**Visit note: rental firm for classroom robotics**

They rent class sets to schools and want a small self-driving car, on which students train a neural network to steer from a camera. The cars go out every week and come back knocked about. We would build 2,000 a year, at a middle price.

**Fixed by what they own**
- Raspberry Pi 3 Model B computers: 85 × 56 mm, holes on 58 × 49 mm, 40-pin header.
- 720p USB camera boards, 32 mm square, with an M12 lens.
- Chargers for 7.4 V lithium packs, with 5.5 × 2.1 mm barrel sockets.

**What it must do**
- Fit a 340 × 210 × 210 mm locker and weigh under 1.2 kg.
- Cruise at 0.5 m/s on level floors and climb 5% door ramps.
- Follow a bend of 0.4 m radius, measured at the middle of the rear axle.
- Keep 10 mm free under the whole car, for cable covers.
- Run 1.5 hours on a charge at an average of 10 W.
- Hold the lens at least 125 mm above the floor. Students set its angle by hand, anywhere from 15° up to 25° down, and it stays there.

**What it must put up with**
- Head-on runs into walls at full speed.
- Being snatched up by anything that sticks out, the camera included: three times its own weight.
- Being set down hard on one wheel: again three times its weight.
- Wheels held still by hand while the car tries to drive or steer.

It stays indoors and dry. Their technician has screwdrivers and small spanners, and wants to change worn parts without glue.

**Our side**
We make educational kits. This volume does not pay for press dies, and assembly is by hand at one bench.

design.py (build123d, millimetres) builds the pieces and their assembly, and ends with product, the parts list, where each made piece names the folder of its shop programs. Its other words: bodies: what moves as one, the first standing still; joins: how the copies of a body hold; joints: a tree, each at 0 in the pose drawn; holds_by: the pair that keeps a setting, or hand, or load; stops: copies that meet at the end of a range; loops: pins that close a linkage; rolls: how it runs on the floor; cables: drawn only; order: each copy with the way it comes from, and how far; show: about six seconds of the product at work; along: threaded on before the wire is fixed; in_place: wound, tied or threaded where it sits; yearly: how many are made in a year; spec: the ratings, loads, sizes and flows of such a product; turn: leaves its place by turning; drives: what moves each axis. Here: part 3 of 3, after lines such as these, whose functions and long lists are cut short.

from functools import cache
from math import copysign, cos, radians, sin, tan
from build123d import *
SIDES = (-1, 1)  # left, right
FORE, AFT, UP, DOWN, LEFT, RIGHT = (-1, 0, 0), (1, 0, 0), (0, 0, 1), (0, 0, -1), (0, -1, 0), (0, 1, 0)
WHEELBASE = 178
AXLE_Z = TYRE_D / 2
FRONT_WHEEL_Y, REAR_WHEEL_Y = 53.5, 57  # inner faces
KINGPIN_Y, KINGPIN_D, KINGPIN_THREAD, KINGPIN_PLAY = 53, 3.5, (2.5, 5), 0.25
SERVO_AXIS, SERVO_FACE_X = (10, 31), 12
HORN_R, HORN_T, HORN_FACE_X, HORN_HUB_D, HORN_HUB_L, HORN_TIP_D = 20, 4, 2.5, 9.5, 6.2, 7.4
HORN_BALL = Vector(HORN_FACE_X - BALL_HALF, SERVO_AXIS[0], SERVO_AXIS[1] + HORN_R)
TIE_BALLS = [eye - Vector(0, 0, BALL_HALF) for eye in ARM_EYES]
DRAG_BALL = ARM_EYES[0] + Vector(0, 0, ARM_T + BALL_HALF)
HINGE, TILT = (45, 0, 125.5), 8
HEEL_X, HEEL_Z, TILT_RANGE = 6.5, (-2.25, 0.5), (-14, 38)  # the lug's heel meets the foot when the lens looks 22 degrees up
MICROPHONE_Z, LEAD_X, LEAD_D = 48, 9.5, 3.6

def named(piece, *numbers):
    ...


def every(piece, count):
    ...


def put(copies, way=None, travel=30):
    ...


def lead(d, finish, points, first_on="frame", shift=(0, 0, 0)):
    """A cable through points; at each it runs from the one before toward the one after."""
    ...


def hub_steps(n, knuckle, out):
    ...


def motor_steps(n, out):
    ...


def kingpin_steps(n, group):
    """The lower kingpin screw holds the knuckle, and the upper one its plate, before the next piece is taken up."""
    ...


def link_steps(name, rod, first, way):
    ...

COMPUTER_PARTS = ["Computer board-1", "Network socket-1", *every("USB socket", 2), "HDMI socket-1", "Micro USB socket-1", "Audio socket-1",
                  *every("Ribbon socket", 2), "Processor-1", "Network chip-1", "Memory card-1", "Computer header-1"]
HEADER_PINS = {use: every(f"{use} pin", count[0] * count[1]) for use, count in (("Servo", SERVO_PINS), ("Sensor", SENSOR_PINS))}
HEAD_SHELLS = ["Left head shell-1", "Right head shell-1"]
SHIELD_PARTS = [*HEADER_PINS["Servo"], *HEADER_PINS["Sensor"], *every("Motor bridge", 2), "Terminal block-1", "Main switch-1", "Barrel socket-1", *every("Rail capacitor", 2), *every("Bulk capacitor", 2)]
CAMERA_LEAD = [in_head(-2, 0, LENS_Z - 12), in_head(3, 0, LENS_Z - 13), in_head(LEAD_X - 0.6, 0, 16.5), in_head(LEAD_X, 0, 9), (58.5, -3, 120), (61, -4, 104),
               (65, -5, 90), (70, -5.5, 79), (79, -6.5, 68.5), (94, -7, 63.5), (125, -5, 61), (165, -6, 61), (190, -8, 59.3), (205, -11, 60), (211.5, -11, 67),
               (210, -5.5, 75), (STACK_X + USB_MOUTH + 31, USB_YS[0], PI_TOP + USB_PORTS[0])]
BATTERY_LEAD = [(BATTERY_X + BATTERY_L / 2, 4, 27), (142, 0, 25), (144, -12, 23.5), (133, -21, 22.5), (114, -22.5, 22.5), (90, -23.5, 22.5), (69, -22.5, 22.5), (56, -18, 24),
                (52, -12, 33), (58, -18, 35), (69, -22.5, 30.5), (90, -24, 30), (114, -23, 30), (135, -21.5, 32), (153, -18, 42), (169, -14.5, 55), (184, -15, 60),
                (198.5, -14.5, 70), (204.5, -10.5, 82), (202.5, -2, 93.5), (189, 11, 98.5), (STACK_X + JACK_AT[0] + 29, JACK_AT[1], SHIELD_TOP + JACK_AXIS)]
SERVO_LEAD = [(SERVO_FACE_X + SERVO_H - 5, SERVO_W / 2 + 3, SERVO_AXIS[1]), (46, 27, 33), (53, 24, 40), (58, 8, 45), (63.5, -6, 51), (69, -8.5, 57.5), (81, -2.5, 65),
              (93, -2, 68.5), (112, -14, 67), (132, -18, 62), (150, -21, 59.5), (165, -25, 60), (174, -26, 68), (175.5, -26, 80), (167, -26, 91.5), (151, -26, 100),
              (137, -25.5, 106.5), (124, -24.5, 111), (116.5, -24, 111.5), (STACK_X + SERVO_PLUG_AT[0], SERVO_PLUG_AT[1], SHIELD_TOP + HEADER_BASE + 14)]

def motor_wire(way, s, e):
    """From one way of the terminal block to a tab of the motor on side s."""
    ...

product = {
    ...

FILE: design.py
    "bodies": {
        "frame": ["Floor-1"],
        "horn": ["Servo output-1", "Servo horn-1", "Horn screw-1", "Link ball-3", "Ball screw-2", "Ball nut-3"],
        "left knuckle": ["Left knuckle-1", *named("Kingpin screw", 1, 2), *named("Bearing outer ring", 1, 2), *named("Link ball", 1, 4), "Long ball screw-1", "Ball nut-1"],
        "right knuckle": ["Right knuckle-1", *named("Kingpin screw", 3, 4), *named("Bearing outer ring", 3, 4), "Link ball-2", "Ball screw-1", "Ball nut-2"],
        "tie rod": ["Long rod-1", *named("Link socket", 1, 2)],
        "drag link": ["Short rod-1", *named("Link socket", 3, 4)],
        **{f"{side} front wheel": [f"{part}-{n}" for part in ("Front rim", "Tyre", "Wheel nut", "Wheel hexagon", "Cross pin", "Stub axle")] + named("Bearing inner ring", 2 * n - 1, 2 * n)
           for n, side in ((1, "left"), (2, "right"))},
        **{f"{side} rear wheel": [f"Rear rim-{n}", f"Tyre-{n + 2}", f"Gearbox shaft-{n}"] for n, side in ((1, "left"), (2, "right"))},
        "head": ["Left head shell-1", "Right head shell-1", *every("Head screw", 2), "Visor-1", "Camera board-1", "Camera lens-1"],
    },
    "joins": [
        *[[f"Bearing outer ring-{n}", knuckle, "press"] for knuckle, rings in (("Left knuckle-1", (1, 2)), ("Right knuckle-1", (3, 4))) for n in rings],
        *[[f"Tyre-{n + 1}", rim, "snap"] for n, rim in enumerate(every("Front rim", 2) + every("Rear rim", 2))],  # pulled over the flanges, the beads stay stretched 2% on the bed
        *[[f"Rear rim-{n}", f"Gearbox shaft-{n}", "press"] for n in (1, 2)],  # on four crush ribs; the flats carry the torque
        *[[f"Cable tie-{n}", held, "tie"] for n in (1, 2) for held in ("Battery-1", "Floor-1")],
        *[[part, "Shield-1", "solder"] for part in ("Stacking socket-1", *SHIELD_PARTS)],
        *[[f"{use} header-1", pin, "press"] for use, pins in HEADER_PINS.items() for pin in pins],
        *[[f"Wheel hexagon-{n}", f"Cross pin-{n}", "press"] for n in (1, 2)],
        ["Battery plug-1", "Barrel socket-1", "press"], *[["Servo plug-1", pin, "press"] for pin in HEADER_PINS["Servo"][-3:]], ["Camera plug-1", "USB socket-1", "press"],  # contact springs hold them
        ["Camera foot-1", "Gimbal base-1", "snap"],
        *[[part, shell, "press"] for part in ("Camera board-1", "Camera lens-1", "Visor-1") for shell in HEAD_SHELLS],  # on crush ribs
    ],
    "joints": [
        {"name": "steering", "type": "hinge", "on": "frame", "moves": "horn", "at": [HORN_FACE_X, *SERVO_AXIS], "axis": AFT, "range": [-62, 39]},
        *[{"name": f"{side} kingpin", "type": "hinge", "on": "frame", "moves": f"{side} knuckle", "at": [0, s * KINGPIN_Y, AXLE_Z], "axis": UP, "range": ends}
          for s, side, ends in ((-1, "left", [-31, 26]), (1, "right", [-26, 31]))],
        {"name": "drag link", "type": "ball", "on": "horn", "moves": "drag link", "at": list(HORN_BALL), "axis": list((DRAG_BALL - HORN_BALL).normalized()),
         "range": {"tilt": [-70, 70], "lean": [-70, 70], "turn": [-30, 30]}},  # a socket turns all round its stud, but tips only about 30 degrees from it
        {"name": "tie rod", "type": "hinge", "on": "left knuckle", "moves": "tie rod", "at": list(TIE_BALLS[0]), "axis": UP, "range": [-35, 35]},
        *[{"name": f"{side} front wheel", "type": "hinge", "on": f"{side} knuckle", "moves": f"{side} front wheel", "at": [0, s * FRONT_WHEEL_Y, AXLE_Z], "axis": LEFT}
          for s, side in ((-1, "left"), (1, "right"))],
        *[{"name": f"{side} rear wheel", "type": "hinge", "on": "frame", "moves": f"{side} rear wheel", "at": [WHEELBASE, s * REAR_WHEEL_Y, AXLE_Z], "axis": LEFT}
          for s, side in ((-1, "left"), (1, "right"))],
        {"name": "camera tilt", "type": "hinge", "on": "frame", "moves": "head", "at": HINGE, "axis": LEFT, "range": TILT_RANGE, "holds_by": ["Camera foot-1", "Left head shell-1"]},
    ],
    "stops": [{"joint": "camera tilt", "at": TILT_RANGE[0], "between": ["Left head shell-1", "Camera foot-1"]}],
    "loops": [
        {"between": ["drag link", "left knuckle"], "type": "ball", "at": list(DRAG_BALL), "axis": UP},
        {"between": ["tie rod", "right knuckle"], "type": "ball", "at": list(TIE_BALLS[1]), "axis": UP},
    ],
    "drives": [
        {"joint": "steering", "by": ["Servo case-1", "Servo output-1"], "rated": 0.17, "peak": 0.47, "speed": 330},
        *[{"joint": f"{side} rear wheel", "by": [f"Gearbox-{n}", f"Gearbox shaft-{n}"], "rated": 0.03, "peak": 0.08, "speed": 1200} for n, side in ((1, "left"), (2, "right"))],
    ],
    "rolls": {"along": FORE, "wheels": [["left front wheel", "Tyre-1"], ["right front wheel", "Tyre-2"], ["left rear wheel", "Tyre-3"], ["right rear wheel", "Tyre-4"]]},
    # Rails. Battery, 7.4 V, 4 A with every drive stalled: lead to the barrel socket J1, 5 A fuse F1, and transistor Q1, which the main switch SW1 works; it cuts every drive.
    #   Motors, 6 V at most, 0.9 A each at stall: converter U4 (3 A, passes a lower pack straight through), MOSFET bridges U3 and U5 (4 A), terminal block J5, two wires of 0.3 mm2 to each motor.
    #     Each bridge cuts its motor off after half a second above 0.6 A.
    #     A resettable fuse of 0.5 A and 15 V in each motor's line (F2, F3) holds the running current on the warm board, and backs up the cut-off; a cool one surely trips only at about 1 A.
    #   Computer and camera, 5.1 V, 2 A: converter U1 (3 A, in regulation down to 5.6 V), ideal diode Q2, pins 2 and 4 of the stacking socket J2; the camera takes its 0.2 A through its USB lead.
    #     The ideal diode keeps a supply at the computer's own socket from reaching converters, bridge or servo.
    #   Servo, 5.2 V, 0.9 A at stall: converter U2 (3 A) and header J3; the servo's three-wire lead also brings the pulses from GPIO 12.
    "cables": [
        lead(LEAD_D, "black rubber", CAMERA_LEAD, "head"),
        lead(LEAD_D, "black rubber", BATTERY_LEAD),
        *[lead(1.3, colour, SERVO_LEAD, shift=(0.6 * k, -1.3 * k, 0)) for k, colour in ((1, "#4a2418 plastic"), (0, "#c8321a plastic"), (-1, "#e8891c plastic"))],
        *[lead(1.4, "#b3221a plastic" if e > 0 else "black plastic", motor_wire(way, s, e)) for way, (s, e) in enumerate((s, e) for s in SIDES for e in SIDES)],
    ],
    "order": [
        put("Floor-1"),

        {"group": "servo", "steps": [
            put("Servo bracket-1"), put(["Servo case-1", "Servo output-1"], UP), put(every("Servo screw", 4), FORE, 12), put(every("Servo nut", 4), AFT, 7)]},
        put("@servo", UP), put(every("Bracket screw", 2), UP), put(every("Bracket nut", 2), DOWN),
        put("Servo horn-1", FORE, 10), put("Horn screw-1", FORE, 10),
        put("Bumper-1", DOWN), put(every("Bumper screw", 2), UP), put(every("Bumper nut", 2), DOWN),
        put(every("Steering post", 4), UP), put(named("Post screw", 1, 2, 3, 4), DOWN),
        hub_steps(1, "Left knuckle-1", LEFT), hub_steps(2, "Right knuckle-1", RIGHT),
        link_steps("tie rod", "Long rod-1", 1, Vector(RIGHT)), link_steps("drag link", "Short rod-1", 3, (DRAG_BALL - HORN_BALL).normalized()),
        {"group": "linkage", "steps": [  # stacked on the long screw, which stands on its head
            put("Long ball screw-1"), put("@tie rod", UP), put("@hub 1", UP), put("@drag link", UP), put("Ball nut-1", UP)]},
        *kingpin_steps(1, "@linkage"), *kingpin_steps(2, "@hub 2"),
        put("Ball screw-1", DOWN), put("Ball nut-2", UP), put("Ball screw-2", FORE), put("Ball nut-3", AFT, 10),
        {"group": "drive", "steps": [put("Motor bracket-1"), *motor_steps(1, LEFT), *motor_steps(2, RIGHT)]}, put("@drive", AFT, 85),
        put(every("Foot screw", 4), DOWN), put(every("Foot nut", 4), UP),
        put(every("Deck standoff", 6), UP), put(every("Standoff nut", 6), DOWN),
        put("Battery-1", UP), {"put": every("Cable tie", 2), "in_place": "tied"},
        {"group": "mount", "steps": [put("Gimbal base-1"), put("Camera foot-1", UP)]},
        {"group": "tower", "steps": [
            put("Platform-1"), put(every("Tower standoff", 4), DOWN), put(every("Platform screw", 4), UP),
            put("@mount", UP), put(every("Base screw", 2), DOWN)]},
        {"group": "deck", "steps": [
            put("Deck-1"), put("@tower", UP), put(every("Tower nut", 4), DOWN), put(named("Board spacer", 1, 2, 3, 4), UP), put(every("Spacer nut", 4), DOWN)]},
        put("@deck", UP), put(every("Deck screw", 4), UP), put(every("Wing post", 2), UP),
        put(COMPUTER_PARTS, UP), put(named("Board spacer", 5, 6, 7, 8), UP),
        {"group": "shield", "steps": [
            put("Shield-1"), put([*SHIELD_PARTS, "Servo header-1", "Sensor header-1", "Switch plunger-1"], UP, 15), put("Stacking socket-1", DOWN, 15)]},
        put("@shield", UP), put(every("Shield screw", 4), UP),
        {"group": "head", "steps": [
            put("Left head shell-1"), put(["Camera board-1", "Camera lens-1"], RIGHT), put("Right head shell-1", RIGHT), put(every("Head screw", 2), RIGHT),
            put("Visor-1", Vector(FORE).rotate(Axis.Y, TILT), 25)]},
        {"group": "hinge pin", "steps": [put("Hinge screw-1"), put("Wave washer-1", RIGHT), put("Hinge washer-1", RIGHT)]},
        put("Hinge nut-1", RIGHT, 10), put("@head", UP), put("@hinge pin", LEFT),
        put("Servo plug-1", UP), put(["Camera plug-1", "Battery plug-1"], AFT, 15),
        put("Wing-1", UP), put(every("Wing screw", 2), UP),
        *[step for n, (rim, out) in enumerate(zip(every("Front rim", 2) + every("Rear rim", 2), (LEFT, RIGHT) * 2), 1) for step in (
            {"group": f"wheel {n}", "steps": [put(rim), put(f"Tyre-{n}", out)]}, put(f"@wheel {n}", out))],
        put("Wheel nut-1", LEFT), put("Wheel nut-2", RIGHT),
    ],
    "show": [
        {"move": {"camera tilt": 25}, "seconds": 0.8},
        {"move": {"roll": 150}, "seconds": 1.2},
        {"move": {"steering": 36, "roll": 230}, "seconds": 1},
        {"move": {"steering": -55, "roll": 340}, "seconds": 1.5},
        {"move": {"steering": 0, "roll": 420, "camera tilt": 0}, "seconds": 1.3},
    ],
    "spec": {"size": [300, 180, 180], "grams": 900, "volts": 7.4, "watts": 10, "run_hours": 1.5},
}
